People recovering from a stroke or a wrist injury need their stiff wrist bent gently, many times a day, at home. We want a table-top wrist trainer. It carries a relaxed hand up and down at the wrist while the forearm rests. The fingers are held flat and aren't exercised. It must serve either hand, and the user puts it on with the other hand.

The machine must give way when the hand resists. When it is stopped or loses power, it must let go. It is used indoors, gets sweaty and is wiped with a damp cloth. The wrist's own axis lies about 25 mm above the surface under the palm.

The maker is a small factory for home rehabilitation goods that moulds plastic and sews. Its moulds may have two side cores at most, and final assembly uses hand tools.

| Target | Value |
|---|---|
| Yearly volume | 5,000 |
| Wrist motion | straight to at least 50° bent back |
| Torque for the hand's weight and stiffness together | 2.5 N m over the whole motion |
| Most it may ever push | 4.5 N m |
| Speed | up to 7.5° per second |
| Hand | 0.5 kg, up to 170 mm from wrist axis to fingertip |
| Palm surface at rest | at most 50 mm above the table |
| Table space under arm and hand, in motion | at most 460 x 250 mm |
| Mass, complete | at most 1.5 kg |
| Supply | 9 V adapter, at most 15 W; 2.5 h on battery |
| Leaning on the forearm support | 100 N |
| Pressing on the palm surface | 50 N |
| Upward tug at forearm or wrist | 60 N on either side |
| Push on any connector | 50 N |

The designer's answer:

**What the wrist asks for**

The power is tiny: 2.5 N m at 7.5° per second is 0.33 W. The hard demands are a drive that yields, a drive that lets go, and a palm no higher than 50 mm.

A geared motor comes to mind first. But 7.5° per second is 1.25 rpm, so a small motor at 10,000 rpm needs a reduction of 8,000:1. Nobody turns that backwards with a weak hand. It would need a slipping clutch for the torque limit and a release for power failure. Air does both jobs with valves, and it keeps electrics away from the sweaty arm. So I put pump, valves, battery and keys in a box of 128 x 147 x 68 mm, joined to the arm unit by one 6 mm hose.

**Where to put the hinge**

Pivots level with the wrist would need posts on both sides, in the way of thumbs, straps and a one-handed user. I put the hinge under the heel of the board, 32 mm below the wrist's axis and 11.5 mm behind it. The price is that the wrist travels. Over 57° it moves 11.5(1 − cos 57°) + 32 sin 57° = 32 mm toward the elbow, rises 2 mm and then ends 5 mm below its start.

The forearm rest therefore slides. It has 40 mm of travel down a 5° ramp, which drops it 3 mm over the stroke. The remaining 2 mm goes into the cushion's foam, which also makes up the 3 mm that the wrist gains on the rest midway. Four acetal shoes guide the rest in slots, and it runs on PTFE washers. Two springs of 0.5 mm stainless wire pull it forward with 4.5 N, because a 20 N forearm pulls down the ramp with 1.7 N. At the rear they pull with 9 N, which costs the drive 9 N x 25 mm = 0.2 N m.

**Fifty-four millimetres of lift from a flat bag**

The air bag lies between base and board, and over its middle the gap must open by 2 x 57 x sin 28.5° = 54 mm. A single pillow with 66 mm between its welds can only swell into a tube of 42 mm, and by then it presses on nothing. A moulded bellows of fifteen folds with 1 mm walls closes to 30 mm, which would put the palm at about 67 mm.

I stack fifteen flat cells of TPU-coated nylon instead. Thirty leaves of 0.25 mm lie 7.5 mm high when empty. Each cell opens only 3.8°, about 4 mm in its middle, so its rims round little. The leaves' tongues hang on a post right under the hinge pin and bend round it. The stack fans out like a book and needs no other guide.

Inside the welds there are about 5,200 mm² on a lever of 54 mm. At 14 kPa that gives 73 N and 3.9 N m. A relief valve sets that pressure, and so the torque limit. By 63° the rims would have rounded and I estimate 2.9 N m. So the stroke ends at 57°, where an even fall leaves 3.9 − 1.0 x 57 / 63 = 3.0 N m.

A stroke takes roughly 0.235 litre. In 7.6 s, and compressed by 14 kPa, that is 2.1 litres a minute. The pump gives 3 litres a minute freely and perhaps 2.3 at that pressure.

For the return, the same pump sucks the bag empty. At −6 kPa the welded rings of 36 mm between cells pull with 6 N, or 0.3 N m, beside the weight of board and hand.

**Hinge, stops and structure**

The pin is 5 mm stainless in two forks 48 mm apart. The bag's 73 N on two lugs 5 mm wide is 1.5 MPa. A hood on the carrier turns about the pin, so no gap closes under the wrist.

Three rubber pads stop the board when it is level. At 57° two webbing tethers come taut on a lever of 100 mm. Each takes 15 N from the bag, plus 30 N if someone pushes the tip with 30 N. They fold flat beside the bag, where a rigid stop would need height.

Base, forearm plate and carrier are ABS mouldings with thin walls and ribs. The bores for the hinge pin take two side cores in the base and two in the carrier, which is the limit. The board under the hand is a separate 2 mm PP moulding, so its loops can be threaded and sewn before eight screws close it onto the carrier. Its middle two bosses locate it, and the other cups leave room for shrinkage.

Straps are loop cloth, hot-cut from the roll and closed with hook tape, meant for one hand. The forearm cuff wraps a strip at each edge of its plate. A 60 N tug on a flat strip of 8 x 3 mm over a 90 mm slot gives 56 MPa, too much for ABS. Ribs make it a channel 9 mm deep, and the stress falls to about 10 MPa.

**Air and current that fail safe**

Two three-way valves switch the pump. With both on it fills the bag, with both off it empties it, and with the inlet valve alone the bag is shut. A third valve is normally open and hangs straight across the drive's supply, so without power the bag opens to the air.

Start/stop acts on a latch that cuts this supply without the controller. A watchdog clears the latch 1.6 s after the controller's last pulse. Pressed twice in alarm, start/stop would start the machine again. The on/off key can clear the latch but never set it, so it is also the stop, and a red label on it says so. Pump, valves, sensor, pack, tees, switches and connectors are bought.

The pump hangs in a rubber sleeve. Its pressure tube runs in an open loop of 12 mm radius to keep it from kinking. The bends in the other tubes have a radius of 7 mm, which is tight for a 3 x 5 mm tube and has to be tried. Plugged leads end on the power board. The eight-core lead to the keys is long enough for the lid to stand beside the open box. Two jaws under the base take the hose's pull before it reaches the bag's elbow.

**Putting it together**

The bag goes on the base with its tongues over the post. The carrier follows, and the pin shuts the tongues in. Next come the tethers and the sewn board, screwed through holes in the deck. The forearm plate goes on from above, and its shoes are screwed on from below. The cushion peels off hook pads for washing. Four screws open the box.

**Check against the brief**

- Motion: met. The board turns 57° and the forearm slopes 5°, so the wrist goes from 5° of flexion to 52° bent back. The 2° to spare are 3.5 mm of tether, for its sewing.
- Torque of 2.5 N m: to be tested at the top. There, 3.0 less the springs' 0.2 and 0.1 for the board's weight leaves 2.7 by estimate, where a stroke of 63° would leave 2.6. The skirt may take no more than 0.2 of it.
- Limit of 4.5 N m: shown only at the valve's nominal setting, with 3.9. At the pump's full flow it must keep the pressure to 14 x 4.5 / 3.9 = 16 kPa at most, which the supplier has to confirm. Past a stuck valve the pump could reach 60 kPa, so the sensor must also cut the drive.
- Speed: to be tested, with 2.3 litres a minute against 2.1.
- Hand: met, with 190 mm from wrist axis to tip. Longer fingers overhang.
- Palm height: met, 45 mm.
- Table space: met, 411 x 227 mm with the rest fully back. The new rear feet add to the length, and have 49 mm to spare.
- Mass: about 1.2 kg estimated, to be weighed.
- Adapter power: not shown in steady running. There, 1.1 A to run and 0.5 A to charge at 9 V is 14.4 W, but pump and valves are rated at 7.4 V. At some 8.5 V behind the adapter's diode they may take 15 % more, or 15.2 W in all, so charging must slow down meanwhile. Switched straight on, the pump alone would draw 1.5 A for a moment. So the controller starts it with pulses of 30 %, which hold it to 1.5 x 0.3 = 0.45 A on average, as in running, and widens them slowly. The peak is to be measured.
- Battery: met, even when run flat out. Filling draws 1.05 A and emptying 0.65 A, so 2 Ah would last only 2.35 h. The pack has 2.5 Ah cells, which last 2.5 / 0.85 = 2.9 h.
- Leaning, 100 N: met at the middle of the cushion, with 25 N on each washer and 100 x 76 / 4 / 150 = 13 MPa in the plate, where ABS yields at about 40, but missed at the plate's edge. Pressed 50 mm off centre near the elbow, the empty unit tips before 100 N. With the rest fully back, its rear end overhangs the feet and tips the unit sooner. A 2 mm steel plate of 380 x 100 mm would help, but its 0.6 kg breaks the mass limit. Instead, the base needs rear feet outside the plate's corners at full travel; the room for them under the plate's rear end has to be worked out.
- Pressing, 50 N: met under the palm when level, since the carrier lies on the flat bag and the bag on the base. Met by sum at the fingertips and the thumb lobes, where feet under the ribs alone would let an empty unit tip at about 20 N. Four more feet therefore stand on slim legs near the base's rim. The arm unit's 5.8 N acts 161 mm behind the front feet's edge, and the fingertips lie 15 mm ahead of it, so it tips at 5.8 x 161 / 15 = 62 N. At a lobe it is 5.8 x 85 / 8 = 62 N. The side pads leave room for these legs, so a lobe's rim lies 40 mm outside the line of the pads. There 50 N bends the carrier with 2 N m, which is 26 MPa if its floor bears it alone. When raised, the board sinks under 50 N square to the palm, as it should, since 50 N x 88 mm = 4.4 N m is more than the bag's 3.9.
- Tug, 60 N: to be tested. The strips at forearm and wrist see about 10 MPa, and the ends of the cuff's slots perhaps 17. A pull on one side of the cuff, 52 mm off centre, levers 60 x 72 / 40 = 108 N onto two shoes, and their screws must hold that in ABS.
- Connector push, 50 N: ten ribs back the hose port, 5 N each if they share evenly. The power socket's flange bears on the wall from outside. To be tested.
- Volume and tooling: met for the moulds. No mould has more than two side cores. The 15 x 5,000 = 75,000 bag cells a year need high-frequency welding, so a supplier must be found.
- Either hand: the board is symmetrical, with a thumb loop on each side. Putting it on one-handed has to be tried both ways.
- Sweat and wiping: a film covers the keys, pin and springs are stainless, and the cushion comes off. The board's sewn straps don't, so their cleaning has to be worked out.
- Letting go: the vent needs no power, but its emptying time is to be measured.

Some weak spots remain, and one can hurt. Nothing measures the angle, so strokes end on pressure or time until the hinge gets an angle sensor. The return is weak, about 0.6 N m at the top, and needs wider weld rings if a stiff hand stays up. The gap between board and base has no skirt, so other fingers must be kept out. A sewn one must close it, and the torque that it costs be measured.

The model below has neither the rear feet nor the skirt yet, and release waits for both. Once the feet are placed, every rim must be pressed.

design.py (build123d, millimetres) builds the pieces and their assembly, and ends with product, the parts list, where each made piece names the folder of its shop programs. Its other words: bodies: what moves as one, the first standing still; joins: how the copies of a body hold; joints: a tree, each at 0 in the pose drawn; stops: copies that meet at the end of a range; springs: their two ends; cables: drawn only; order: each copy with the way it comes from, and how far; show: about six seconds of the product at work; slings: cloth or cord fast to two bodies; bends: pressed aside as the other moves; in_place: wound, tied or threaded where it sits; carries: the load of its use; yearly: how many are made in a year; spec: the ratings, loads, sizes and flows of such a product; drives: what moves each axis; tools: tool points with their payload. Part 1 of 3:

FILE: design.py
"""Pneumatic wrist trainer: an arm unit with a sliding forearm rest and a hinged hand board on an air bag, a control box, and the hose between them."""

from math import acos, asin, atan2, copysign, cos, degrees, hypot, radians, sin, tan

from build123d import *


DRAFT, RIB_DRAFT, SHUT_DRAFT = 1, 0.5, 3.5
RIB = 1.5
PILOT, BOSS, CLEAR = 2.3, 6, 3.2  # ISO 7049 ST2.9 screws in plastic
SMALL_PILOT, SMALL_BOSS, SMALL_CLEAR = 1.7, 4.6, 2.4  # ISO 7049 ST2.2 screws in plastic
FOOT_D, FOOT_H = 10, 3

# Hand board and carrier. The outline's corners are x, y and radius, on the left side from heel to fingers.
HEEL_X, HEEL_HALF = -8.1, 32.3
FLANK = (50, 84.5, 250)
HAND = [FLANK, (121, 133, 24.5), (127, 62, 26), (192, 60, 22)]
TIP = (201.5, 0, 200)
HEEL_R = 5
EDGE_ANGLE = degrees(atan2(FLANK[1] - HEEL_HALF, FLANK[0] - HEEL_X))
BOARD_Z, BOARD_T, BOARD_INSET = 45, 2, 0.2
CARRIER_H, CARRIER_FLOOR, CARRIER_RIM = 6, 2.5, 2
CARRIER_TOP = BOARD_Z - BOARD_T
CARRIER_Z = CARRIER_TOP - CARRIER_H
MARK, MARK_D = (74, 57), 12
BOARD_SCREWS = [(x, s * y) for x, y in ((48, 62), (108, 92), (118, 42), (178, 36)) for s in (1, -1)]
CUP_DROP, CUP_FLOOR = 2.5, 1.5
PILOT_CUPS, PILOT_PLAY, CUP_PLAY = BOARD_SCREWS[4:6], 0.5, 1.4  # the middle two cups locate the board, the others leave it room to shrink
CARRIER_RIBS = [(40, 0, RIB, 100), (111, 0, RIB, 156), (162, 0, RIB, 118), (161, 0, 68, RIB),
                *[(x, s * y, length, RIB) for x, y, length in ((83, 54, 56), (49, 36, 26), (153, 30, 84)) for s in (1, -1)],
                *[(25.5, y, 43, RIB) for y in range(-30, 31, 5)]]  # x, y, length, width

# Loops and straps, as worn
TAPE_W, ELASTIC_T, CLOTH_T, HOOK_T = 25, 1, 1.5, 0.6
SLOT_W, SLOT_L, SLOT_R, LAYER_GAP = 3, 29, 0.8, 0.05
FINGER_SLOT_W = 2.2
FINGER_PITCH, FINGER_SPAN, FINGER_H, FINGER_X = 28.5, 22, 19, (135, 140, 140, 135)
THUMB, THUMB_ANGLE, THUMB_SPAN, THUMB_H = (82, 80), 35, 26, 7
LOOP_LAP = 12
ELASTIC_RIBS, FURROW_W, FURROW_DEPTH = 12, 0.45, 0.3
FURROWS = [TAPE_W * (k / ELASTIC_RIBS - 0.5) for k in range(1, ELASTIC_RIBS)]
KNUCKLE_X, KNUCKLE_HALF, KNUCKLE_LEAN, KNUCKLE_SLOT = 86, 45, 17, (84, 37)
KNUCKLE_R, KNUCKLE_CENTRE = 75, (-6, -36.5)
PAD_W, PAD_T, PAD_SHIFT, PAD_ARC, BINDING_T = 40, 4, -6, (57, 109), 0.7
RING_BAR, RING_SPAN, RING_AT, RING_ANGLE = 3.5, 11, (-41.5, 30.2), 50
WRIST_X, WRIST_CROWN, WRIST_R, WRIST_SLOPE, WRIST_LEAN = 4.5, 91, 37, 43, -1
TAIL_KINK_Z, TAIL_FLARE, TAIL_L = 34, 25, 22
WRIST_SLOT_ALONG, WRIST_SLOT_REACH, WRIST_SLOT_L, WRIST_SLOT_W = 25, 9, 31, 2.6
WRIST_LAP, WRIST_TAB_L = 25, 20  # degrees by which the strap's sewn end and its hook tab run past the crown, and the tab's length on the flank
CUFF_X, CUFF_W, ARM_CENTRE, ARM_R = -80, 82, (0, 50), 36
CUFF_SLOT_Y, CUFF_SLOT_W = 45, 6
PATCH_ARC, SIDE_PATCH_L, PATCH_LAP, TAB_LAP = (42, 108), 34, 14, 10
STITCH_D, STITCH_PITCH, STITCH_EDGE, THREAD_D = 0.9, 4, 2.5, 0.6

# Base and forearm rest
DECK_Z, BASE_WALL, SKIRT = 23, 3, 4
RAMP_X, RAMP_ANGLE, DECK_BLEND = 5, 5, 100
TAIL_X, TAIL_HALF, TAIL_R = -190, 39, 8
PLATE_FRONT, PLATE_L, PLATE_W, PLATE_T, PLATE_R, PLATE_RISE = -4.5, 168, 112, 3, 14, 6
PLATE_X = PLATE_FRONT - PLATE_L / 2
PLATE_SEAT, PLATE_CUP_D = 3.2, 16
NOTCH_W, NOTCH_L = 66, 5  # for the forks, under the wrist
STRIP_H, STRIP_RIB, STRIP_RUN_OUT, PLATE_RIB_H = 9, 2.2, 22, 2.4  # ribs under the strips that the cuff wraps
HOOK_PADS, HOOK_PAD_L, HOOK_PAD_SINK = (-121, -41), 40, 0.4
CUSHION_X, CUSHION_L, CUSHION_W, CUSHION_H, COVER_T = CUFF_X, 142, 83, 30, 0.8
CUSHION_BELT, CUSHION_FULL = 14, (8, 3.5)  # the height of its widest line, and how full its outline is there and at the crown: 2 an ellipse, 10 nearly square
CUSHION_TOP, CUSHION_FOOT = (1.05, 0.65), 8  # how the dome draws in at the ends and how full it is across, and how far the foot lies inside the belt
CUSHION_SEAM, SEAM_HALF, SEAM_R, SEAM_DEPTH = 6, 29, 1.2, 0.9  # the cross seams: from the ends, half their length, and the crease that they draw
RUNNER_Y, RUNNER_T, CROSS_RIBS = 30, 2.2, (-99, -30)
LEGS = [(x, s * y) for x, y in ((CROSS_RIBS[0], RUNNER_Y), (156, RUNNER_Y), (89, 86)) for s in (1, -1)]
TAIL_FEET = [(-181, s * 33) for s in (1, -1)]
RIM_LEGS, RIM_LEG_D = [(x, s * y) for x, y in ((180, 46), (100, 102)) for s in (1, -1)], 11  # against tipping, when the fingertips or a thumb lobe are pressed
LEG_D, LEG_WALL, RIB_Z, ROOT_R, ROOT_END = 15, 2.5, 9, 1.5, -165
RESTS = [(174, 0), (76, 90), (76, -90)]
GRIP_X, GRIP_Z, GRIP_GAP = 128, 4.5, 5.5  # hose grip
DRIVER_D = 6  # holes in the deck under the hand board's screws
DECK_SLOT, DECK_SLOT_L = (147, 53), 12
NECK, FRONT_X = CROSS_RIBS[1], LEGS[2][0]
RIBS_ALONG = [*[(FOOT_H + 0.5, RUNNER_T, TAIL_FEET[0][0] + 2, end, y) for y, end in ((RUNNER_Y, FRONT_X), (-RUNNER_Y, FRONT_X), (0, -NECK))],
              *[(RIB_Z + 0.5, RIB, NECK, -NECK, k * RUNNER_Y / 3) for k in (-2, -1, 1, 2)]]  # lower edge, thickness, from x, to x, y
RIBS_ACROSS = [*[(RIB_Z, x, -RUNNER_Y, RUNNER_Y) for x in (-NECK, GRIP_X, FRONT_X)], *[(RIB_Z, x, copysign(RUNNER_Y, y), y) for x, y in LEGS[4:]],
               *[(FOOT_H + 1, x, s * RUNNER_Y / 3, s * RUNNER_Y) for x in CROSS_RIBS for s in (1, -1)]]  # lower edge, x, from y, to y

# The wrist's own axis lies 32 above the hinge and 11.5 ahead of it, so that the full stroke carries it 32 toward the elbow, first 2 up and then 5 down.
# The forearm rest follows down the ramp on four shoes in slots of the base, and stays within 3.2 of that path, which the cushion's foam takes up.
WRIST_AXIS, REST_TRAVEL = (11.5, 32), 40
SHOES = [(x, y) for x in (-120, -44) for y in (-20, 20)]
SHOE_STEM, SHOE_L, SHOE_D, SHOE_T, SHOE_PLAY, GLIDE_T = 8, 11, 15, 2, 0.25, 0.8
SHOE_BOSS, SHOE_PILOT, SHOE_SEAT = 5.8, 2.4, 5  # the plate's boss, how far it enters the shoe, and the screw's seat
REST_GAP = PLATE_RISE * cos(radians(RAMP_ANGLE))
# Two springs under the deck draw the rest to its front stop with 4.5 N (9 N at the rear stop); a forearm of 20 N pulls down the ramp with 1.7 N.
RETURN_D, RETURN_WIRE, RETURN_COILS, RETURN_FREE, RETURN_Y, RETURN_DROP = 6, 0.5, 56, 39, 5.3, 12.5
HOOKS_X, HOOK_PEG, HOOK_W, HOOK_TOE, HOOK_BRACE = (-88, -15), 3, 2.4, 2, 7  # on the plate and on the base

# Wrist hinge. The carrier's heel is a hood about the pin, so that no gap closes under the wrist as it turns.
# With the bag empty the board lies level on its pads, which the forearm's slope makes 5 degrees of flexion.
HINGE_X, HINGE_Z, EXTENSION = -3, 37.5, 57
KNUCKLE_Y, LUG_W, CHEEK_T, CHEEK_R, CHEEK_PLAY = 24, 5, 4, 5, 0.3
CHEEK_STEP = (LUG_W + CHEEK_T) / 2 + CHEEK_PLAY
HOOD_R, HOOD_IN, HOOD_END = BOARD_Z - HINGE_Z, CHEEK_R + 0.5, 135
CHEEK_NOSE, WEB_T, WEB_DROP, LUG_BLEND = 11, 2.4, 7, 9  # from the pin
LUGS_Y = (-KNUCKLE_Y, KNUCKLE_Y)
PIN_D, PIN_BORE, PIN_L = 5, 5.2, 68
GROOVE_D, GROOVE_W, CLIP_T = 4, 0.75, 0.7  # DIN 6799 size 4
GROOVE_Y = KNUCKLE_Y + CHEEK_STEP + CHEEK_T / 2 + 0.2
BOARD_HEEL = HINGE_X + CHEEK_R + BOARD_INSET

# Two webbing tethers end the stroke, on a lever of 100 about the pin: each takes 15 N from the air bag, and 30 N more from a push of 30 N on the board's tip.
# The hinge carries no moment. A stitched crease folds each tether toward the heel, beside the bag.
TETHER_X, TETHER_Y, TETHER_W, TETHER_T, TETHER_LAP = 116, 64.5, 15, 1, 23
TETHER_SLOT, TETHER_CORD, TETHER_RISE, POCKET_W, POCKET_DROP = 2.4, 3, 3.2, 7, 2
POCKET_RIBS, POCKET_RIB_T, POCKET_RIB_H = [(120, -12, 64), (112, 11, 24)], 2, 3  # x, y from the tether, and length of the ribs beside its slot
ANCHOR_X, ANCHOR_Z, ANCHOR_RIB = 106, 14, 2  # the screw and the rib under the deck that the tether turns round

# The air bag is fifteen flat cells of TPU-coated nylon, drawn empty. Each cell is two leaves, high-frequency welded over 5 round their rim and all over their tongue;
# neighbours are welded to each other in a ring of 36 round the air hole. The tongues hang on one oblong post right under the hinge pin, which shuts them in.
# They bend round the pin, so that the cells fan out like a book about the board's own axis and cannot squirm.
# At the relief valve's 14 kPa the bag gives 3.9 N m with the board level and 3.0 N m at full extension. Sucked empty, its welded rings draw the board back.
CELLS, LEAF_T, BAG_X, AIR_HOLE, PORT_HOLE = 15, 0.25, 54, 20, 6
BAG_NOSE, BAG_HEEL, BAG_CORNERS = -2, 12, [(30, 48, 20), (88, 48, 22)]  # where a cell's flanks would meet, its heel, and its corners
POST_L, POST_W, POST_WALL, POST_PLAY, POST_RISE, SADDLE_D = 22, 6, 1.8, 0.4, 1, 5.6
TONGUE_W, TONGUE_R, TONGUE_REACH, TONGUE_PLAY = 30, 7, 6.5, 0.5
TONGUES_TOP = HINGE_Z - PIN_D / 2 - TONGUE_PLAY
BAG_TOP = TONGUES_TOP + 2 * LEAF_T
BAG_Z = BAG_TOP - 2 * CELLS * LEAF_T
PAN_DROP, PAN_INSET, PAN_SLOPE = CARRIER_Z - BAG_TOP, 1, 45  # the carrier's floor sinks onto the bag's roof
PLINTH_MARGIN = 1.5
ELBOW_DROP, ELBOW_REACH, ELBOW_D, ELBOW_BORE, ELBOW_FLANGE, ELBOW_FLANGE_T = 8, 7, 7, 2.5, 16, 0.8
ELBOW_Z = BAG_Z - ELBOW_DROP

# Control box, about its own middle: the hose socket faces -x
BOX_AT = Location((48, -195, 0), (0, 0, 0.5))
BOX_L, BOX_W, BOX_R, BOX_WALL = 128, 147, 22, 2.5
BOX_BOTTOM, SEAM_Z, BOX_TOP = 2, 44, 67
FLOOR_Z = BOX_BOTTOM + BOX_WALL
LIP_T, LIP_H = 1.1, 2
PANEL_L, PANEL_W, PANEL_R, PANEL_T, PANEL_PLAY, PANEL_SINK = 121, 140, 18.5, 0.3, 0.3, 0.5
PANEL_Z = BOX_TOP - PANEL_SINK
ROOF_Z = PANEL_Z - BOX_WALL
KEY_D, KEY_RISE, KEY_PITCH, FIELD_RISE, EMBOSS_DRAFT = 14, 0.9, 21, 0.4, 20
KEYS = [(-40, 51 - k * KEY_PITCH) for k in range(3)] + [(-21.5, 51 - (k + 0.5) * KEY_PITCH) for k in range(2)]
STOP_D, STOP_T = 11, 0.2  # the red label on the first key, on/off
DIGIT_X, DIGITS_Y, DIGIT_H, DIGIT_W, SEGMENT_L, SEGMENT_W = 33.5, (57, 35), 22, 12, 7, 2.4
BARS_Y, BAR_L, BAR_W, RUN_LIGHT = (-38, -45, -52, -59), 10, 4, (22.5, -21)
PORT_TOP, PORT_BOTTOM, PORT_HALF, PORT_FOOT, PORT_R = 8, -16, 36.6, 19, 7.9
PORT_DEPTH, PORT_WALL, PORT_FLANGE, PORT_BEVEL = 5, 1.8, 4, 1.2
PORT_RIB_L, PORT_RIB_T, PORT_RIB_PITCH = 10, 1.2, 12  # five ribs in each shell stand behind the port plate's flange
SPIGOT_Z, COUPLING_D, COUPLING_OUT, NIPPLE_L = 41, 11, 6, 10
SPIGOT_D, SPIGOT_OUT, COUPLING_BORE, COUPLING_END = 7, 4.2, 7.2, 1.5
ORING_BORE, ORING_CORD, GLAND_D, GLAND_AT, GLAND_W = 4.5, 1.5, 4.8, 0.8, 2  # O-ring 4.5 x 1.5, squeezed a fifth
CASE_SCREWS = [(x, s * y) for x, y in ((-50, 61), (54, 45)) for s in (1, -1)]
CASE_SEAT_Z, CASE_WELL = SEAM_Z - 3, 6.4
BOX_FEET = [(x, y) for x in (-40, 40) for y in (-50, 50)]
JACK_X, JACK_Z, JACK_HOLE = -8, 30, 8.3  # 5.5 x 2.1 socket with an M8 thread

# Inside the box
PUMP_X, PUMP_Y, PUMP_Z, PUMP_D, HEAD_L, MOTOR_D, MOTOR_L, PORT_STEP = -30, 4, 24, 27, 27, 24.4, 31, 6.5
SLEEVE_Y, SLEEVE_L, SLEEVE_D, SLEEVE_GRIP, EAR_REACH, EAR_T = 38, 30, 32, 0.7, 22, 3
EAR_W, EAR_FITTED, WASHER_T = 12, 2.6, 0.8  # the washer seats on the post, not on the rubber
VALVE_X, VALVES_Y, AIR_Z, VALVE_W, VALVE_H, COIL_L, VALVE_HEAD = -36, (-30, -47), 14, 15, 13, 20, 8
VALVE_MID = sum(VALVES_Y) / 2
TRUNK_X, SENSOR_TEE_X, TEE_D, TEE_HUB, TEE_BARB, TEE_GAP = -1, -18, 4.6, 2.4, 6, 0.3
VENT_X, VENT_Y, VENT_LUG = 20, VALVES_Y[1], 24
RELIEF_X, RELIEF_Y, RELIEF_D, RELIEF_L = 15, -64.5, 10, 18
PACK_X, PACK_L, PACK_W, PACK_H = 32.5, 68, 37, 19  # two 18650 cells
STRAP_PITCH, STRAP_W, STRAP_T, FOAM_L, FOAM_T, FOAM_FITTED, NEST_PLAY = 48, 9, 1.2, 34, 3, 2.1, 0.3
BARB_D, BARB_L, BARB_BORE, TUBE_D, TUBE_BORE, TUBE_BEND = 3.8, 7, 2, 5, 3, 7  # 3 x 5 silicone tube
TUBE_LOOP_R, TUBE_LOOP_Z = 12, 49  # the loop that keeps the pressure tube from kinking
HOSE_D, HOSE_BORE, HOSE_BARB = 6, 4, 4.4  # 4 x 6 polyurethane hose
PCB_T = 1.6
POWER_Z, POWER_L, POWER_W = 30, 54, 76
POWER_SCREWS = [(PACK_X + x, y) for x in (-23, 23) for y in (-30, 30)]
CONTROL_Z, CONTROL_L, CONTROL_W, CONTROL_CHAMFER = 58.7, 98, 134, 13
CONTROL_SCREWS = [(12, 58), (12, -58), (-27, 61), (-40, -45), (-30, -5)]
CONTROL_TOP = CONTROL_Z + PCB_T
MASK_L, MASK_W, MASK_Y, MASK_T = 28, 131, 0.5, 1.5
MASK_H = PANEL_Z - CONTROL_TOP
SWITCH_W, SWITCH_BODY, SWITCH_H, SWITCH_STEM, KEY_HOLE = 6, 3.5, 7, 3.5, 12  # 0.1 under the key's dome
GATE_ROOM, GATE_ROOM_W = 0.8, 10  # a relief that faces a neighbour's gate mark
SENSOR_AT, SENSOR_W, SENSOR_H, SENSOR_PORT_Z, SENSOR_PITCH = (21, -16), 12, 7.5, 4.5, 2.54
SENSOR_BARB, SENSOR_WAY, SENSOR_TUBE, SENSOR_BORE = 2.9, 1.4, 4.5, 2.5  # 2.5 x 4.5 silicone tube on the 3.2 port of case 1369
XH_PITCH, HEADER_H, PLUG_TOP = 2.5, 7, 9.8  # JST XH
HEADERS = {"pump": (20, 31, 0, 2), "battery": (42, 31, 0, 3), "outlet": (18, -32, 0, 2), "inlet": (27, -32, 0, 2),
           "vent": (36, -32, 0, 2), "socket": (45, -32, 0, 2), "link": (11.5, 13, 90, 8)}  # x, y, turn, ways
LINK_AT = (-8.5, 13)

# The hose as it lies on the table, from the spigot to the elbow
HOSE_LOW = 3.2
HOSE = [(-50, -202, 37), (-65, -216, 32), (-73, -239, 24), (-71, -261, 17), (-58, -286, 10), (-31, -309, 5), (4, -323, 3.5),
        *[(x, y, HOSE_LOW) for x, y in ((44, -327), (85, -323), (127, -312))],
        (168, -293, 4), (202, -265, 8), (222, -232, 10), (229, -199, 10), (225, -169, 7), (209, -145, 4),
        *[(x, y, HOSE_LOW) for x, y in ((181, -133), (151, -138), (129, -162), (121, -195), (128, -229), (150, -251), (184, -254), (217, -233),
                                        (239, -185), (243, -146), (237, -112), (226, -81), (208, -50), (176, -17))],
        (148, -3, 3.5), (GRIP_X, 0, GRIP_Z), (112, 0, 7.5), (96, 0, 14)]


def ramp_z(x):
    """Height of the base's upper face."""
    return DECK_Z - max(RAMP_X - x, 0) * tan(radians(RAMP_ANGLE))


def polar(centre, r, angle):
    return (centre[0] + r * cos(radians(angle)), centre[1] + r * sin(radians(angle)))


def mirrored(corners):
    return [(x, -y, r) for x, y, r in reversed(corners)]


PLATE_AT = Location((PLATE_X, 0, ramp_z(PLATE_X) + PLATE_RISE), (0, -RAMP_ANGLE, 0))
FINGER_LOOPS = [Pos(x, (1.5 - k) * FINGER_PITCH) for k, x in enumerate(FINGER_X)]
THUMB_LOOPS = [Pos(THUMB[0], s * THUMB[1]) * Rot(0, 0, s * THUMB_ANGLE) for s in (1, -1)]
WRIST_SLOT = polar(polar((HEEL_X, HEEL_HALF), WRIST_SLOT_ALONG, EDGE_ANGLE), WRIST_SLOT_REACH, EDGE_ANGLE - 90)
WRIST_SLOTS = [Pos(WRIST_SLOT[0], s * WRIST_SLOT[1]) * Rot(0, 0, s * EDGE_ANGLE) for s in (1, -1)]
KNUCKLE_AT = Location((KNUCKLE_X, 0, BOARD_Z), (0, KNUCKLE_LEAN, 0))
ALONG_PLATE = lambda x: (x - PLATE_X) / cos(radians(RAMP_ANGLE))
ON_PLATE = lambda x: PLATE_AT * Pos(ALONG_PLATE(x), 0, 0)
REST_STROKE = round((WRIST_AXIS[0] * (1 - cos(radians(EXTENSION))) + WRIST_AXIS[1] * sin(radians(EXTENSION))) / cos(radians(RAMP_ANGLE)), 1)
RETURN_L = ALONG_PLATE(HOOKS_X[1]) - ALONG_PLATE(HOOKS_X[0]) + HOOK_PEG + 2 * RETURN_WIRE
RETURNS = [ON_PLATE(HOOKS_X[0]) * Pos(-HOOK_PEG / 2 - RETURN_WIRE, s * RETURN_Y, -RETURN_DROP) * Rot(0, 90, 90) for s in (1, -1)]
TETHERS = [Pos(0, s * TETHER_Y, 0) * Rot(0, 0, -90) for s in (1, -1)]
ANCHORS = [(ANCHOR_X, s * TETHER_Y) for s in (1, -1)]
TETHER_POCKETS = [(TETHER_X + 1, y) for _, y in ANCHORS]
ANCHOR_SEAT = ANCHOR_Z - 2 * TETHER_T - LAYER_GAP
SEAT_Z = CARRIER_Z - FOOT_H
POST_AT = Pos(HINGE_X, 0) * Rot(0, 0, 90)
SLEEVE_SCREWS = [(PUMP_X + s * EAR_REACH, SLEEVE_Y) for s in (1, -1)]
PACK_SCREWS = [(PACK_X + s * STRAP_PITCH / 2, 0) for s in (1, -1)]
VALVE_SCREWS = [(VALVE_X, VALVE_MID + s * STRAP_PITCH / 2) for s in (1, -1)]
VENT_SCREW = (VENT_X + VENT_LUG, VENT_Y)
POST_TOP = PUMP_Z - EAR_T / 2 + EAR_FITTED
PACK_STRAP_Z = FLOOR_Z + PACK_H + FOAM_FITTED
VALVE_STRAP_Z = AIR_Z + VALVE_H / 2 + FOAM_FITTED
POWER_TOP = POWER_Z + PCB_T
# Segments a to g of each digit, then the battery bars and the run light: x, y, turn, length, width
SEGMENTS = [(DIGIT_X + a * DIGIT_H / 4, y + b * DIGIT_W / 2, 0 if b else 90, SEGMENT_L, SEGMENT_W)
            for y in DIGITS_Y for a, b in ((2, 0), (1, -1), (-1, -1), (-2, 0), (-1, 1), (1, 1), (0, 0))]
LIGHTS = SEGMENTS + [(DIGIT_X, y, 0, BAR_L, BAR_W) for y in BARS_Y] + [(*RUN_LIGHT, 90, BAR_L, SEGMENT_W)]


# Sketches that several pieces share

def discs(z, d, places=((0, 0),)):
    with BuildSketch(Plane.XY.offset(z)) as sketch:
        with Locations(*places):
            Circle(d / 2)
    return sketch.sketch


def tiles(z, length, width, places=((0, 0),), r=0):
    with BuildSketch(Plane.XY.offset(z)) as sketch:
        with Locations(*places):
            RectangleRounded(length, width, r) if r else Rectangle(length, width)
    return sketch.sketch


def slots(z, length, width, places):
    with BuildSketch(Plane.XY.offset(z)) as sketch:
        with Locations(*places):
            SlotOverall(length, width)
    return sketch.sketch


def outline(plane, corners, inset=0):
    """A closed outline through corners (u, v) or (u, v, radius)."""
    with BuildSketch(plane) as sketch:
        Polygon(*[c[:2] for c in corners], align=None)
        for u, v, r in (c for c in corners if len(c) > 2):
            fillet(sketch.vertices().sort_by_distance((u, v, 0))[0], r)
        if inset:
            offset(amount=-inset)
    return sketch.sketch


def hand_outline(z, inset=0):
    left = [(HEEL_X, HEEL_HALF, HEEL_R), *HAND]
    return outline(Plane.XY.offset(z), [*left, TIP, *mirrored(left)][::-1], inset)


def bag_corners(tongue=True):
    """A leaf of the air bag, with or without its tongue."""
    (x, y, _), half = BAG_CORNERS[0], TONGUE_W / 2
    flank = y / (x - BAG_NOSE)
    heel = [(HINGE_X - TONGUE_REACH, half), (BAG_NOSE + half / flank, half)] if tongue else [(BAG_HEEL, flank * (BAG_HEEL - BAG_NOSE))]
    left = [*[(*corner, TONGUE_R) for corner in heel], *BAG_CORNERS]
    return [*left, *mirrored(left)][::-1]


def plinth_corners():
    return [(BAG_NOSE, 0, TONGUE_R), *BAG_CORNERS, *mirrored(BAG_CORNERS)][::-1]


def base_outline(z, inset=0):
    left = [(TAIL_X, TAIL_HALF, TAIL_R), (HEEL_X - (HEEL_HALF - TAIL_HALF) / tan(radians(EDGE_ANGLE)), TAIL_HALF, TAIL_R), *HAND]
    return outline(Plane.XY.offset(z), [*left, TIP, *mirrored(left)][::-1], inset)


def under_deck(drop):
    """Side view of all that lies more than drop below the base's upper face."""
    far = 300
    return outline(Plane.XZ, [(-far, -50), (far, -50), (far, DECK_Z - drop), (RAMP_X, DECK_Z - drop, DECK_BLEND), (-far, ramp_z(-far) - drop)])


def box_outline(z, inset=0):
    return tiles(z, BOX_L - 2 * inset, BOX_W - 2 * inset, r=BOX_R - inset)


def port_outline(plane, inset=0):
    left = [(PORT_FOOT, PORT_BOTTOM, PORT_R), (PORT_HALF, PORT_TOP, PORT_R)]
    return outline(plane, [*left, *[(-u, v, r) for u, v, r in left[::-1]]], inset)


def turned(points, axis=Axis.Z, plane=Plane.XZ, mode=Mode.ADD):
    revolve(outline(plane, points), axis, mode=mode)


def bosses(places, root_z, tip_z, d=BOSS, pilot=PILOT, depth=9):
    """Drafted screw bosses with a pilot hole and its lead-in."""
    way = 1 if tip_z > root_z else -1
    extrude(discs(tip_z, d, places), amount=root_z - tip_z, taper=-RIB_DRAFT)
    extrude(discs(tip_z, pilot + 0.05, places), amount=-way * depth, taper=RIB_DRAFT, mode=Mode.SUBTRACT)
    extrude(discs(tip_z, pilot + 0.6, places), amount=-way * 0.4, taper=40, mode=Mode.SUBTRACT)


def barb(plane, d=BARB_D, length=BARB_L):
    """A hose barb that stands on the plane; its tip is coned to less than the hose's bore."""
    r = d / 2
    turned([(0, -1), (r - 0.1, -1), (r - 0.1, length - 3.3), (r + 0.15, length - 3.3), (r + 0.15, length - 2.8), (r - 0.45, length), (0, length)],
           Axis(plane.origin, plane.z_dir), Plane(plane.origin, plane.x_dir, -plane.y_dir))


def bore(start, way, length, d=BARB_BORE, draft=0):
    with BuildSketch(Plane(start, z_dir=way)) as hole:
        Circle(d / 2)
    extrude(hole.sketch, amount=length, taper=draft, mode=Mode.SUBTRACT)


# Straps. A path is (start, wheels, end): the centre line runs round wheels (u, v, radius), to the left if the radius is positive.

def runs(path):
    """The straight runs of a path: from, to, direction."""
    start, wheels, end = path
    stops, found = [(*start, 0), *wheels, (*end, 0)], []
    for (u0, v0, r0), (u1, v1, r1) in zip(stops, stops[1:]):
        heading = atan2(v1 - v0, u1 - u0) - asin((r1 - r0) / hypot(u1 - u0, v1 - v0))
        way, left = Vector(cos(heading), sin(heading)), Vector(-sin(heading), cos(heading))
        found.append((Vector(u0, v0) - left * r0, Vector(u1, v1) - left * r1, way))
    return found


def hoop(centre, r, first, last, lead=(2, 2)):
    """A path over one arc, with a short straight at each end."""
    return polar(polar(centre, r, first), lead[0], first - 90), [(*centre, r)], polar(polar(centre, r, last), lead[1], last + 90)


def band(path, thick, plane=Plane.YZ):
    """The section of a strap along a path."""
    straight = runs(path)
    with BuildSketch(plane) as sketch:
        with BuildLine():
            ends = []
            for side in (thick / 2, -thick / 2):
                edge = [(a + Vector(-way.Y, way.X) * side, b + Vector(-way.Y, way.X) * side, way) for a, b, way in straight]
                for a, b, _ in edge:
                    Line(a, b)
                for (_, b, way), (a, _, _) in zip(edge, edge[1:]):
                    TangentArc(b, a, tangent=way)
                ends.append((edge[0][0], edge[-1][1]))
            for a, b in zip(*ends):
                Line(a, b)
        make_face()
    return sketch.sketch


def legs_of(path):
    """A path in the YZ plane as a starting frame and legs (straight length, fold angle, radius, skew)."""
    straight = runs(path)
    legs = []
    for (a, b, way), (_, _, then), (_, _, r) in zip(straight, straight[1:], path[1]):
        turn = degrees(atan2(way.cross(then).Z, way.dot(then)))
        legs.append(((b - a).length, turn % 360 if r > 0 else -(-turn % 360), abs(r), 0))
    a, _, way = straight[0]
    return Plane((0, a.X, a.Y), (0, way.X, way.Y), (0, -way.Y, way.X)), [*legs, ((straight[-1][1] - straight[-1][0]).length, 0, 0, 0)]


def advance(frame, length, angle=0, r=0, skew=0):
    """The frame (x along the tape, z out of its face) after one leg."""
    at = frame.origin + frame.x_dir * length
    crease = frame.y_dir * cos(radians(skew)) + frame.x_dir * sin(radians(skew))
    arm, spin = frame.z_dir * (r if angle > 0 else -r), Axis((0, 0, 0), -crease)
    at += arm - arm.rotate(spin, angle) + crease * (r * radians(abs(angle)) * tan(radians(skew)))
    return Plane(at, frame.x_dir.rotate(spin, angle), frame.z_dir.rotate(spin, angle))


def follow(frame, legs):
    for leg in legs:
        frame = advance(frame, *leg)
    return frame


def fold_into(frame, point, normal, r):
    """The leg that takes the tape on into the plane through point."""
    normal = Vector(normal).normalized()
    angle = acos(frame.z_dir.dot(normal))
    crease = frame.z_dir.cross(normal).normalized()
    skew = asin(crease.dot(frame.x_dir) * (1 if crease.dot(frame.y_dir) > 0 else -1))
    reach = (Vector(point) - frame.origin).dot(normal) / frame.x_dir.dot(normal)
    return reach - r * tan(angle / 2) / cos(skew), degrees(angle) * (-1 if frame.x_dir.dot(normal) > 0 else 1), r, degrees(skew)


def tape_edge(frame, skew, width, side):
    return frame.origin + (frame.y_dir + frame.x_dir * tan(radians(skew))) * (side * width / 2)


def ribbon(frame, legs, width, thick):
    """A straight tape whose folds may run askew."""
    def section(f, skew):
        return Face(Wire.make_polygon([tape_edge(f, skew, width, s) + f.z_dir * (h * thick / 2) for s, h in ((1, 1), (1, -1), (-1, -1), (-1, 1))]))

    before = 0
    for length, angle, r, skew in legs:
        ahead, steps = advance(frame, length), max(8, round(abs(angle) / 12))
        flat = Face(Wire.make_polygon([*(tape_edge(frame, before, width, s) for s in (1, -1)), *(tape_edge(ahead, skew, width, s) for s in (-1, 1))]))
        extrude(flat.translate(frame.z_dir * (-thick / 2)), amount=thick, dir=frame.z_dir)
        if angle and skew:
            loft([section(advance(ahead, 0, angle * k / steps, r, skew), skew) for k in range(steps + 1)])
        elif angle:
            revolve(section(ahead, 0), Axis(ahead.origin + ahead.z_dir * (r if angle > 0 else -r), ahead.y_dir * (-1 if angle > 0 else 1)), abs(angle))
        frame, before = advance(frame, length, angle, r, skew), skew


def eye(thick, cord, slot, rise):
    """Wheels of a sewn eye over a slot at (u, v): the return rises on the left, passes over the cord, and the standing tape sinks beside it on the right."""
    (u, v), half, r = slot, (thick + LAYER_GAP) / 2, (cord + thick) / 2
    return [(u - half + r, v + rise, -r), (u + half + 1.5 * thick, v - thick / 3, 1.5 * thick)]


def stitch_box(width, depth):
    """The needle's points in their order round a lap: distance from the patch's end, and across."""
    half = width / 2 - STITCH_EDGE
    corners = [Vector(s, across) for s, across in ((STITCH_EDGE, -half), (STITCH_EDGE, half), (depth - STITCH_EDGE, half), (depth - STITCH_EDGE, -half))]
    return [a + (b - a) * (k / count) for a, b in zip(corners, corners[1:] + corners[:1]) for count in [round((b - a).length / STITCH_PITCH)] for k in range(count)]


def stitching(path, width, depth):
    """A box of lockstitches on a patch's outer face. The thread dips into the patch at each of the needle's points; its way through the cloth is left out"""
    frame, ((lead, angle, r, _), _) = legs_of(path)
    way = copysign(1, angle)
    spots = [advance(frame, min(at.X, lead), way * degrees(max(at.X - lead, 0) / r), r).offset(-way * HOOK_T / 2).location * Pos(0, at.Y) for at in stitch_box(width, depth)]
    stitches = []
    for a, b in zip(spots, spots[1:] + spots[:1]):
        run = b.position - a.position
        at = Plane(a.position + run / 2, run, run.cross(a.z_axis.direction + b.z_axis.direction).cross(run) * -way)
        stitches += [at * Pos(0, 0, THREAD_D / 6) * Box(run.length - STITCH_D, THREAD_D, THREAD_D * 2 / 3, mode=Mode.PRIVATE),
                     at * Pos(0, 0, -THREAD_D / 5) * Box(run.length + THREAD_D / 3, THREAD_D / 2, THREAD_D / 4, mode=Mode.PRIVATE)]
    with BuildPart() as thread:
        add(stitches)
    return thread.part


def backward(path):
    return path[2], [(u, v, -r) for u, v, r in reversed(path[1])], path[0]


def loop_path(span, crown):
    r = 1.5 * ELASTIC_T
    upper = -BOARD_T - ELASTIC_T / 2
    lower = upper - ELASTIC_T - LAYER_GAP
    return (-LOOP_LAP / 2, upper), [(span / 2 - r, upper + r, r), *crown, (r - span / 2, lower + r, r)], (LOOP_LAP / 2, lower)


FOLD = 1.5 * CLOTH_T
LAYER = CLOTH_T + LAYER_GAP
FINGER_PATH = loop_path(FINGER_SPAN, [(0, FINGER_H - FINGER_SPAN / 2, FINGER_SPAN / 2)])
THUMB_PATH = loop_path(THUMB_SPAN, [(s * (THUMB_SPAN / 2 - 6), THUMB_H - 6.5, 6) for s in (1, -1)])
EDGE_WRAP = PLATE_T / 2 + CLOTH_T / 2 + 0.1
STRIP_WRAP = [(PLATE_W / 2, -PLATE_T / 2, -EDGE_WRAP), *[(y, PLATE_T / 2 - STRIP_H, -EDGE_WRAP) for y in (PLATE_W / 2, CUFF_SLOT_Y + CUFF_SLOT_W / 2)]]
PATCH_FLANK = runs(((PLATE_W / 2 + EDGE_WRAP, -PLATE_T / 2), [(*ARM_CENTRE, ARM_R)], (-ARM_R, ARM_CENTRE[1] + ARM_R)))[0]
CUFF_END = PATCH_FLANK[1] - PATCH_FLANK[2] * (SIDE_PATCH_L - PATCH_LAP)
CUFF_LAP_ANGLE = PATCH_ARC[1] - degrees(PATCH_LAP / ARM_R)
CUFF_PATH = ((CUFF_END.X, CUFF_END.Y),
             [*STRIP_WRAP, (*ARM_CENTRE, ARM_R), *[(-u, v, r) for u, v, r in STRIP_WRAP[::-1]], (*ARM_CENTRE, -ARM_R - LAYER)],
             hoop(ARM_CENTRE, ARM_R + LAYER, CUFF_LAP_ANGLE + 3, 180)[0])
ON_CLOTH = (CLOTH_T + HOOK_T) / 2
TOP_PATCH_PATH = backward(hoop((ARM_CENTRE[0] - 1.8, ARM_CENTRE[1]), ARM_R + LAYER + ON_CLOTH, PATCH_ARC[0] + 3, PATCH_ARC[1] - 3))
FLANK_ANGLE = degrees(atan2(PATCH_FLANK[2].Y, PATCH_FLANK[2].X)) - 90
SIDE_PATCH_PATH = hoop(ARM_CENTRE, ARM_R + ON_CLOTH, FLANK_ANGLE, FLANK_ANGLE + 10, (SIDE_PATCH_L, 2))
PAD_R = KNUCKLE_R - (CLOTH_T + PAD_T) / 2
PAD_PATH = hoop(KNUCKLE_CENTRE, PAD_R, PAD_ARC[0] + 1, PAD_ARC[1] - 1, (1, 1))
TAB_PATH = backward(hoop((KNUCKLE_CENTRE[0] - 3, KNUCKLE_CENTRE[1]), KNUCKLE_R + LAYER + ON_CLOTH + 0.3, 56, 84))
RING_WRAP = (RING_BAR + CLOTH_T) / 2
UPPER_BAR, LOWER_BAR = (polar(RING_AT, s * RING_SPAN / 2, RING_ANGLE) for s in (1, -1))


def under_board(path, layer):
    """A knuckle strap: along its path, down through the slot, and on beneath the hand board."""
    frame, legs = legs_of(path)
    level = Plane(KNUCKLE_AT).to_local_coords(Vector(0, 0, CARRIER_TOP - CLOTH_T / 2 - layer * LAYER))
    last = follow(frame, legs[:-1])
    up = Vector(0, 0, 1).rotate(Axis.Y, -KNUCKLE_LEAN)
    turn = fold_into(last, level, up if last.z_dir.Y * last.origin.Y < 0 else -up, FOLD)
    return frame, [*legs[:-1], turn, (KNUCKLE_HALF + 10, 0, 0, 0)]


def knuckle_legs():
    return under_board((hoop(KNUCKLE_CENTRE, KNUCKLE_R + LAYER, 79, 90)[0],
                        [(*KNUCKLE_CENTRE, KNUCKLE_R + LAYER), (*UPPER_BAR, RING_WRAP), (*KNUCKLE_CENTRE, -KNUCKLE_R), (KNUCKLE_HALF - 6, 16.5, -6)], (KNUCKLE_HALF, 0)), 0)


def ring_legs():
    return under_board(((LAYER - KNUCKLE_HALF, 8), [(*LOWER_BAR, RING_WRAP)], (-KNUCKLE_HALF, 0)), 1)


# The wrist strap is one straight tape. Its end is sewn round the strip beside the right slot; it crosses the wrist, goes down the left slot, round that strip,
# and back over the wrist, where its hook tab closes on it over 60 x 25. Each layer lies so deep under the outermost.
WRIST_AT = Location((WRIST_X, 0, WRIST_CROWN - WRIST_R), (0, WRIST_LEAN, 0))
TAB_DEEP = ON_CLOTH + LAYER_GAP
END_DEEP = TAB_DEEP + ON_CLOTH
INNER_DEEP = END_DEEP + LAYER
WRIST_TAB_PATH = hoop((0, 0), WRIST_R - TAB_DEEP, 90 - WRIST_LAP, 90 + WRIST_SLOPE, (1, WRIST_TAB_L))


def beside_board(side, reach):
    """The upright plane that lies reach outside the board's flank: a point, and its outward normal."""
    out = Vector(-sin(radians(EDGE_ANGLE)), side * cos(radians(EDGE_ANGLE)), 0)
    return Vector(HEEL_X, side * HEEL_HALF, 0) + out * reach, out


def round_strip(frame, side, there, deep, face):
    """From the tape's way down: a square turn under the carrier, up again at there outside the flank, and onto the wrist's slope, deep under the outermost layer.
    face is 1 if the tape's own normal points away from the wrist on that slope."""
    point, out = beside_board(side, there)
    across = (point - frame.origin).dot(frame.z_dir)
    corner = max(tape_edge(frame, 0, TAPE_W, s).Z for s in (1, -1))
    turn = copysign(90, across)
    legs = [((CARRIER_Z - 0.1 - corner) / frame.x_dir.Z + CLOTH_T / 2 - FOLD, turn, FOLD, 0), (abs(across) - 2 * FOLD, turn, FOLD, 0)]
    slope = Plane(WRIST_AT * Rot(-side * WRIST_SLOPE, 0, 0)).offset(WRIST_R - deep)
    legs.append(fold_into(follow(frame, legs), slope.origin, slope.z_dir * face, FOLD))
    return legs, follow(frame, legs)


def wrist_legs():
    """From the free tail to the sewn end."""
    to_arch = lambda frame: (WRIST_AT.position - frame.origin).dot(frame.x_dir)
    edge = CLOTH_T / 2 + 0.1
    crown = Plane(WRIST_AT * Pos(0, 0, WRIST_R) * Rot(0, 0, -90))
    tail = [(0, -WRIST_SLOPE, WRIST_R, 0)]
    point, out = beside_board(-1, edge + 2 * LAYER)
    for flare, r in ((0, FOLD + LAYER), (TAIL_FLARE, 10)):
        tail.append(fold_into(follow(crown, tail), point + Vector(0, 0, TAIL_KINK_Z), out + Vector(0, 0, tan(radians(flare))), r))
    tip = advance(follow(crown, tail), TAIL_L)
    start = Plane(tip.origin, -tip.x_dir, tip.z_dir)
    legs = [(TAIL_L, *tail[2][1:]), (tail[2][0], *tail[1][1:]), (tail[1][0], -2 * WRIST_SLOPE, WRIST_R, 0)]
    legs.append(fold_into(follow(start, legs), *beside_board(1, edge), FOLD))
    turn, slope = round_strip(follow(start, legs), 1, -WRIST_SLOT_REACH, INNER_DEEP, -1)
    legs += [*turn, (to_arch(slope), 2 * WRIST_SLOPE, WRIST_R - INNER_DEEP, 0)]
    point, out = beside_board(-1, -WRIST_SLOT_REACH)
    legs.append(fold_into(follow(start, legs), point, -out, FOLD))
    turn, slope = round_strip(follow(start, legs), -1, edge, END_DEEP, 1)
    return start, [*legs, *turn, (to_arch(slope), -WRIST_SLOPE - WRIST_LAP, WRIST_R - END_DEEP, 0), (2, 0, 0, 0)]


def length_of(path):
    return sum(length + r * radians(abs(angle)) for length, angle, r, _ in legs_of(path)[1])


TETHER_EYE = eye(TETHER_T, TETHER_CORD, (TETHER_X, CARRIER_Z), TETHER_RISE)


def tether_path():
    """Folded, from the lap of its eye to its doubled end under the base. Between the two slots it is as long as they lie apart at full extension."""
    r, layer = 1.5 * TETHER_T, TETHER_T + LAYER_GAP
    lip, deck = (TETHER_X + layer / 2, CARRIER_Z - POCKET_DROP), (TETHER_X, DECK_Z)
    turn, held, tip = (TETHER_X - layer / 2 - r, lip[1] - TETHER_T / 2 - 0.5 + r), ANCHOR_Z - TETHER_T / 2, ANCHOR_X - TETHER_W + 2
    fold = lambda x: [(*turn, -r - layer), (x, turn[1] - 2 * r - layer, r), (TETHER_X - r, DECK_Z + TETHER_T / 2 + 0.5 - r, -r)]
    pin = Vector(HINGE_X, HINGE_Z)
    taut = (pin + (Vector(lip) - pin).rotate(Axis.Z, EXTENSION) - Vector(deck)).length
    spare = length_of(((lip[0], lip[1] + 1), fold(BAG_X), (deck[0], deck[1] - 1))) - 2 - taut
    return ((TETHER_X - TETHER_LAP, turn[1] - r),
            [(*turn, r), *TETHER_EYE, *fold(BAG_X + spare / 2), (TETHER_X - r, held + r, -r), (tip, held - r, r), (tip + 4, held - layer - r, -r)], (TETHER_X - r, held - layer))


# The cushion is a pillow of stretch knit over foam: a cover down to the belt and a bottom up to it. The belt's seam allowances are left out

def pillow_rows(way):
    """Height, half length, half width and fullness of the cushion's outlines, from the belt up (1) or down (-1)."""
    rows = []
    for turn in range(0, 88, 12):
        rise, left = sin(radians(turn)), cos(radians(turn))
        if way > 0:
            inset = CUSHION_W / 2 * (1 - left ** CUSHION_TOP[1]) + 0.5 * rise
            rows.append((CUSHION_BELT + (CUSHION_H - CUSHION_BELT) * rise / sin(radians(84)), CUSHION_L / 2 - CUSHION_TOP[0] * inset, CUSHION_W / 2 - inset,
                         CUSHION_FULL[0] + (CUSHION_FULL[1] - CUSHION_FULL[0]) * (1 - left)))
        elif turn <= 72:
            inset = CUSHION_FOOT * (1 - left) / (1 - cos(radians(72))) + 0.3 * rise
            rows.append((CUSHION_BELT * (1 - rise / sin(radians(72))), CUSHION_L / 2 - inset, CUSHION_W / 2 - inset, CUSHION_FULL[0]))
    return rows


def pillow_outline(z, a, b, full):
    quarter = lambda v: copysign(abs(v) ** (2 / full), v)
    even = [45 - 45 * copysign(abs(k / 4 - 1) ** 0.6, 4 - k) for k in range(8)]
    points = [(a * quarter(round(cos(radians(q + t)), 9)), b * quarter(round(sin(radians(q + t)), 9)), z) for q in range(0, 360, 90) for t in even]
    return Wire([Edge.make_spline([Vector(p) for p in points], periodic=True, parameters=list(range(len(points) + 1)))])


def pillow(way, wall=0):
    """The solid above or below the belt, wall inside the cloth's outer face."""
    rows, laid = pillow_rows(way), []
    for k, (z, a, b, full) in enumerate(rows):
        last = k == len(rows) - 1
        lean = radians(90) if last else atan2(rows[k - 1][2] - rows[k + 1][2], abs(rows[k + 1][0] - rows[k - 1][0])) if k else 0
        side = wall * (0.3 if last else cos(lean))
        laid.append(pillow_outline(z - way * wall * sin(lean), a - side, b - side, full))
    return Solid.make_loft(laid)

def cross_seams(wall=0):
    """The creases that the two cross seams draw into the cover."""
    skin, x = pillow(1), CUSHION_L / 2 - CUSHION_SEAM
    with BuildPart() as seam:
        with BuildLine() as path:
            Spline(*[(x, y, max(p.Z for p, _ in skin.find_intersection_points(Axis((x, y, 0), (0, 0, 1)))) + (SEAM_R - SEAM_DEPTH) * 1.4 + 2.5 * (abs(k) == 4))
                     for k in range(-4, 5) for y in [k * SEAM_HALF / 4]])
        with BuildSketch(Plane(path.wire() @ 0, z_dir=path.wire() % 0)):
            Circle(SEAM_R + wall)
        sweep(path=path.wire())
    return [seam.part, seam.part.rotate(Axis.Z, 180)]


# Arm unit

ABOUT_PIN = Plane.XZ.shift_origin((HINGE_X, 0, HINGE_Z))


def drafted_cheeks(profile, places, root_z, tip_z, thick=CHEEK_T):
    """Hinge cheeks: a side profile, on walls that thin away from their root."""
    with BuildPart() as cheeks:
        extrude(tiles(root_z, 70, thick, [(HINGE_X, y) for y in places]), amount=tip_z - root_z, taper=RIB_DRAFT)
        extrude(outline(ABOUT_PIN, profile), amount=50, both=True, mode=Mode.INTERSECT)
    return cheeks.part


def shoe_slots(z):
    """Their ends stop the shoes' stems, which stand square to the ramp."""
    lean, run = sin(radians(RAMP_ANGLE)), REST_TRAVEL * cos(radians(RAMP_ANGLE))
    front, rear = (REST_GAP + BASE_WALL) * lean + SHOE_L / 2 + 0.05, REST_GAP * lean - SHOE_L / 2 - 0.05 - run
    return slots(z, front - rear, SHOE_STEM + 0.4, [(x + (front + rear) / 2, y) for x, y in SHOES])


def tether_slots(z):
    return slots(z, TETHER_W + TETHER_SLOT + 1, TETHER_SLOT, [Pos(TETHER_X, y) * Rot(0, 0, 90) for _, y in ANCHORS])


def spring_hooks(x, way, root_z, eye_z):
    """Two braced pegs that hang from root_z. A toe under each spring's eye points the way that the spring doesn't pull."""
    peg, toe = HOOK_PEG / 2, eye_z - 1.2
    profile = [(peg - 0.15, root_z), (-peg - min(HOOK_BRACE, root_z - eye_z), root_z), (-peg, eye_z + 2), (0.1 - peg, toe - 1.8), (peg + HOOK_TOE - 0.1, toe - 1.8), (peg + HOOK_TOE, toe), (peg, toe)]
    with BuildPart() as hooks:
        extrude(tiles(toe - 1.8, 30, HOOK_W, [(x, s * RETURN_Y) for s in (1, -1)]), amount=root_z - toe + 1.8, taper=-RIB_DRAFT)
        extrude(outline(Plane.XZ, [(x + way * u, z) for u, z in profile][::way]), amount=2 * RETURN_Y, both=True, mode=Mode.INTERSECT)
    return hooks.part


def hook_windows(x, way, eye_z):
    """The way of the steel that forms the toes, from above."""
    with BuildPart() as windows:
        extrude(tiles(eye_z - 1.2, HOOK_TOE + 0.2, HOOK_W + 0.3, [(x + way * (HOOK_PEG + HOOK_TOE + 0.2) / 2, s * RETURN_Y) for s in (1, -1)]), amount=RETURN_DROP + 2, taper=-SHUT_DRAFT)
    return windows.part


BASE_HOOK = (ON_PLATE(HOOKS_X[1]) * Pos(0, 0, -RETURN_DROP)).position


def plinth_room(grow=0):
    """The hollow under the air bag's plinth."""
    with BuildPart() as room:
        extrude(outline(Plane.XY.offset(BAG_Z - BASE_WALL + grow), plinth_corners(), BASE_WALL - PLINTH_MARGIN - grow), amount=RIB_Z - BAG_Z, taper=-DRAFT)
        fillet(room.edges().group_by(Axis.Z)[-1], ROOT_R + grow)
    return room.part


def deck_edges(part, drop):
    """The edges in which walls meet the face that lies drop below the base's upper face."""
    on_it = lambda e: all(abs((e @ t).Z - ramp_z((e @ t).X) + drop) < 0.15 for t in (0.1, 0.5, 0.9))
    blend = lambda e: e.geom_type == GeomType.LINE and abs((e % 0).Y) > 0.99 and abs(e.center().X - RAMP_X) < 5
    return [e for e in part.edges() if on_it(e) and not blend(e)]


def root_section(plane, half, both=True):
    """The blend in which a wall, half thick on each side, meets the face above it."""
    toe, low = half - 0.1 + ROOT_R, 0.1 - ROOT_R
    with BuildSketch(plane) as sketch:
        with Locations((0, (1 + low) / 2)):
            Rectangle(2 * toe, 1 - low)
        with Locations((toe, low), (-toe, low)):
            Circle(ROOT_R, mode=Mode.SUBTRACT)
        if not both:
            split(bisect_by=Plane.YZ)
    return sketch.sketch


def beneath(x, y):
    """A frame on the deck's underside."""
    return Location((x, y, ramp_z(x) - BASE_WALL), (0, -RAMP_ANGLE if x < RAMP_X else 0, 0))


def base_ribs():
    """What stands under the deck, drawn up through it: runners and ribs along the base, ribs across it, and legs."""
    with BuildPart() as ribs:
        for z, thick, first, last, y in RIBS_ALONG:
            extrude(tiles(z, last - first, thick, [((first + last) / 2, y)]), amount=BAG_Z, taper=-RIB_DRAFT)
        for z, x, first, last in RIBS_ACROSS:
            extrude(tiles(z, RIB, abs(last - first), [(x, (first + last) / 2)]), amount=BAG_Z, taper=-RIB_DRAFT)
        extrude(discs(FOOT_H, LEG_D, LEGS), amount=BAG_Z, taper=-DRAFT)
        extrude(discs(FOOT_H, FOOT_D + 1, TAIL_FEET), amount=BAG_Z, taper=-DRAFT)
        extrude(discs(FOOT_H, RIM_LEG_D, RIM_LEGS), amount=BAG_Z, taper=-DRAFT)
    return ribs.part


def base_roots():
    """The blends between the ribs and legs and the deck."""
    grown = lambda x, z, draft: (ramp_z(x) - BASE_WALL - ROOT_R - z) * tan(radians(draft))
    found = []
    for z, thick, first, last, y in RIBS_ALONG:
        first = max(first, ROOT_END)
        with BuildLine() as path:
            FilletPolyline(*(beneath(x, y).position for x in (first, RAMP_X, last)), radius=DECK_BLEND)
        found.append(sweep(root_section(Plane(beneath(first, y) * Plane.YZ.location), thick / 2 + grown(first, z, RIB_DRAFT)), path.wire()))
    for z, x, first, last in RIBS_ACROSS:
        found.append(extrude(root_section(Plane(beneath(x, first) * Plane.XZ.location), RIB / 2), amount=first - last))
    for (x, y), d in [*[(leg, LEG_D) for leg in LEGS], *[(leg, RIM_LEG_D) for leg in RIM_LEGS]]:
        at = beneath(x, y)
        found.append(revolve(root_section(Plane(at * Plane.XZ.location), d / 2 + grown(x, FOOT_H, DRAFT) - 0.15 * (x < RAMP_X), False), at.z_axis))
    return found


def make_base():
    under, plinth, ribs, roots = DECK_Z - BASE_WALL, plinth_corners(), base_ribs(), base_roots()
    with BuildPart() as base:
        extrude(base_outline(DECK_Z + 1), amount=FOOT_H - DECK_Z - 1, taper=-RIB_DRAFT)
        extrude(under_deck(0), amount=150, both=True, mode=Mode.INTERSECT)
        fillet(deck_edges(base, 0), 1)
        extrude(under_deck(SKIRT), amount=150, both=True, mode=Mode.SUBTRACT)
        with BuildPart(mode=Mode.SUBTRACT) as room:
            extrude(base_outline(0, BASE_WALL), amount=DECK_Z)
            extrude(under_deck(BASE_WALL), amount=150, both=True, mode=Mode.INTERSECT)
            fillet(deck_edges(room, BASE_WALL), ROOT_R)
        # Runners, ribs and legs with rounded roots, and the hollow plinth that the air bag lies on
        add(ribs & extrude(under_deck(1), amount=150, both=True, mode=Mode.PRIVATE))
        add(roots)
        extrude(outline(Plane.XY.offset(BAG_Z), plinth, -PLINTH_MARGIN), amount=under + 0.5 - BAG_Z, taper=-DRAFT)
        fillet([e for e in base.edges(Select.LAST) if abs(e.center().Z - ramp_z(e.center().X)) < 0.3], ROOT_R)
        fillet(base.faces().sort_by(Axis.Z)[-1].edges(), 1)
        add(plinth_room() - ribs - [Pos(0, 0, BAG_Z - DECK_Z) * root for root in roots], mode=Mode.SUBTRACT)
        extrude(discs(FOOT_H + LEG_WALL, LEG_D - 2 * LEG_WALL, LEGS), amount=DECK_Z, taper=-DRAFT, mode=Mode.SUBTRACT)
        extrude(discs(FOOT_H + LEG_WALL, RIM_LEG_D - 2 * LEG_WALL, RIM_LEGS), amount=DECK_Z, taper=-DRAFT, mode=Mode.SUBTRACT)
        # The post of the bag's tongues with a saddle that clears the hinge pin, a window that its elbow drops through, and the slots of the forearm rest
        horns = TONGUES_TOP + POST_RISE
        extrude(slots(horns, POST_L, POST_W, [POST_AT]), amount=under + 0.5 - horns, taper=-RIB_DRAFT)
        extrude(slots(horns, (POST_L - 3 * POST_WALL) / 2, POST_W - 2 * POST_WALL, [POST_AT * Pos(s * (POST_L - POST_WALL) / 4, 0) for s in (1, -1)]),
                amount=ramp_z(HINGE_X) - horns, taper=RIB_DRAFT, mode=Mode.SUBTRACT)
        bore((HINGE_X, -TONGUE_W / 2, HINGE_Z), (0, 1, 0), TONGUE_W, SADDLE_D)
        extrude(discs(BAG_Z, ELBOW_FLANGE + 1, [(BAG_X, 0)]), amount=-BASE_WALL, mode=Mode.SUBTRACT)
        extrude(slots(BAG_Z, ELBOW_REACH + NIPPLE_L + ELBOW_D, ELBOW_D + 1, [(BAG_X + (ELBOW_REACH + NIPPLE_L - ELBOW_D / 2) / 2, 0)]), amount=-BASE_WALL, mode=Mode.SUBTRACT)
        extrude(shoe_slots(0), amount=DECK_Z, mode=Mode.SUBTRACT)
        # Hooks for the rest's springs, slots for the plate's hooks, and holes that a driver reaches the hand board's screws through
        add(spring_hooks(BASE_HOOK.X, 1, ramp_z(BASE_HOOK.X) - 2, BASE_HOOK.Z))
        add(hook_windows(BASE_HOOK.X, 1, BASE_HOOK.Z), mode=Mode.SUBTRACT)
        extrude(slots(0, REST_TRAVEL + 2 * HOOK_BRACE + 2, HOOK_W + 1.2, [(HOOKS_X[0] + 2.5 - REST_TRAVEL / 2, s * RETURN_Y) for s in (1, -1)]), amount=DECK_Z, mode=Mode.SUBTRACT)
        extrude(discs(DECK_Z, DRIVER_D, BOARD_SCREWS), amount=-BASE_WALL, mode=Mode.SUBTRACT)
        extrude(slots(DECK_Z, DECK_SLOT_L, SLOT_W, [(DECK_SLOT[0], s * DECK_SLOT[1]) for s in (1, -1)]), amount=-BASE_WALL, mode=Mode.SUBTRACT)
        # Each tether passes a rounded slot and a rib to its screw
        rib = TETHER_X - (TETHER_SLOT + ANCHOR_RIB) / 2 - 0.1
        extrude(tether_slots(DECK_Z), amount=-BASE_WALL, mode=Mode.SUBTRACT)
        fillet(base.edges(Select.LAST).group_by(Axis.Z)[-1], 1)
        extrude(tiles(ANCHOR_Z, ANCHOR_RIB, TETHER_W + 2, [(rib, y) for _, y in ANCHORS]), amount=DECK_Z - BASE_WALL - ANCHOR_Z, taper=-RIB_DRAFT)
        fillet(base.edges(Select.LAST).group_by(Axis.Z)[0].filter_by(Axis.Y), 0.8)
        extrude(tiles(ANCHOR_Z + 0.5, rib - ANCHOR_X - BOSS / 3, RIB, [((rib + ANCHOR_X + BOSS / 3) / 2, y) for _, y in ANCHORS]), amount=DECK_Z - BASE_WALL - ANCHOR_Z, taper=-RIB_DRAFT)
        bosses(ANCHORS, DECK_Z - BASE_WALL, ANCHOR_Z, depth=7.3)
        # Pedestals of the rest pads, and two jaws that take the hose's pull off the elbow
        extrude(discs(SEAT_Z, FOOT_D + 3, RESTS), amount=DECK_Z - 1 - SEAT_Z, taper=-DRAFT)
        extrude(discs(under, FOOT_D - 2, RESTS), amount=SEAT_Z - DECK_Z, taper=DRAFT, mode=Mode.SUBTRACT)
        extrude(tiles(under + 0.5, 8, 2.2, [(GRIP_X, s * (GRIP_GAP / 2 + 1)) for s in (1, -1)]), amount=1 - under, taper=RIB_DRAFT)
        # Two forks, each tied by a web under its lug
        foot, r = DECK_Z - 1.5 - HINGE_Z, CHEEK_R
        add(drafted_cheeks([(CHEEK_NOSE, foot), (r + 0.05, -2), (r - 0.1, r, r - 0.2), (0.1 - r, r, r - 0.2), (-r - 0.3, foot)],
                           [y + k * CHEEK_STEP for y in LUGS_Y for k in (1, -1)], HINGE_Z + foot, BOARD_Z))
        extrude(tiles(HINGE_Z - WEB_DROP, WEB_T, 2 * CHEEK_STEP, [(HINGE_X, y) for y in LUGS_Y]), amount=foot + WEB_DROP, taper=-RIB_DRAFT)
        bore((HINGE_X, -PIN_L / 2, HINGE_Z), (0, 1, 0), PIN_L, PIN_BORE)
    return base.part
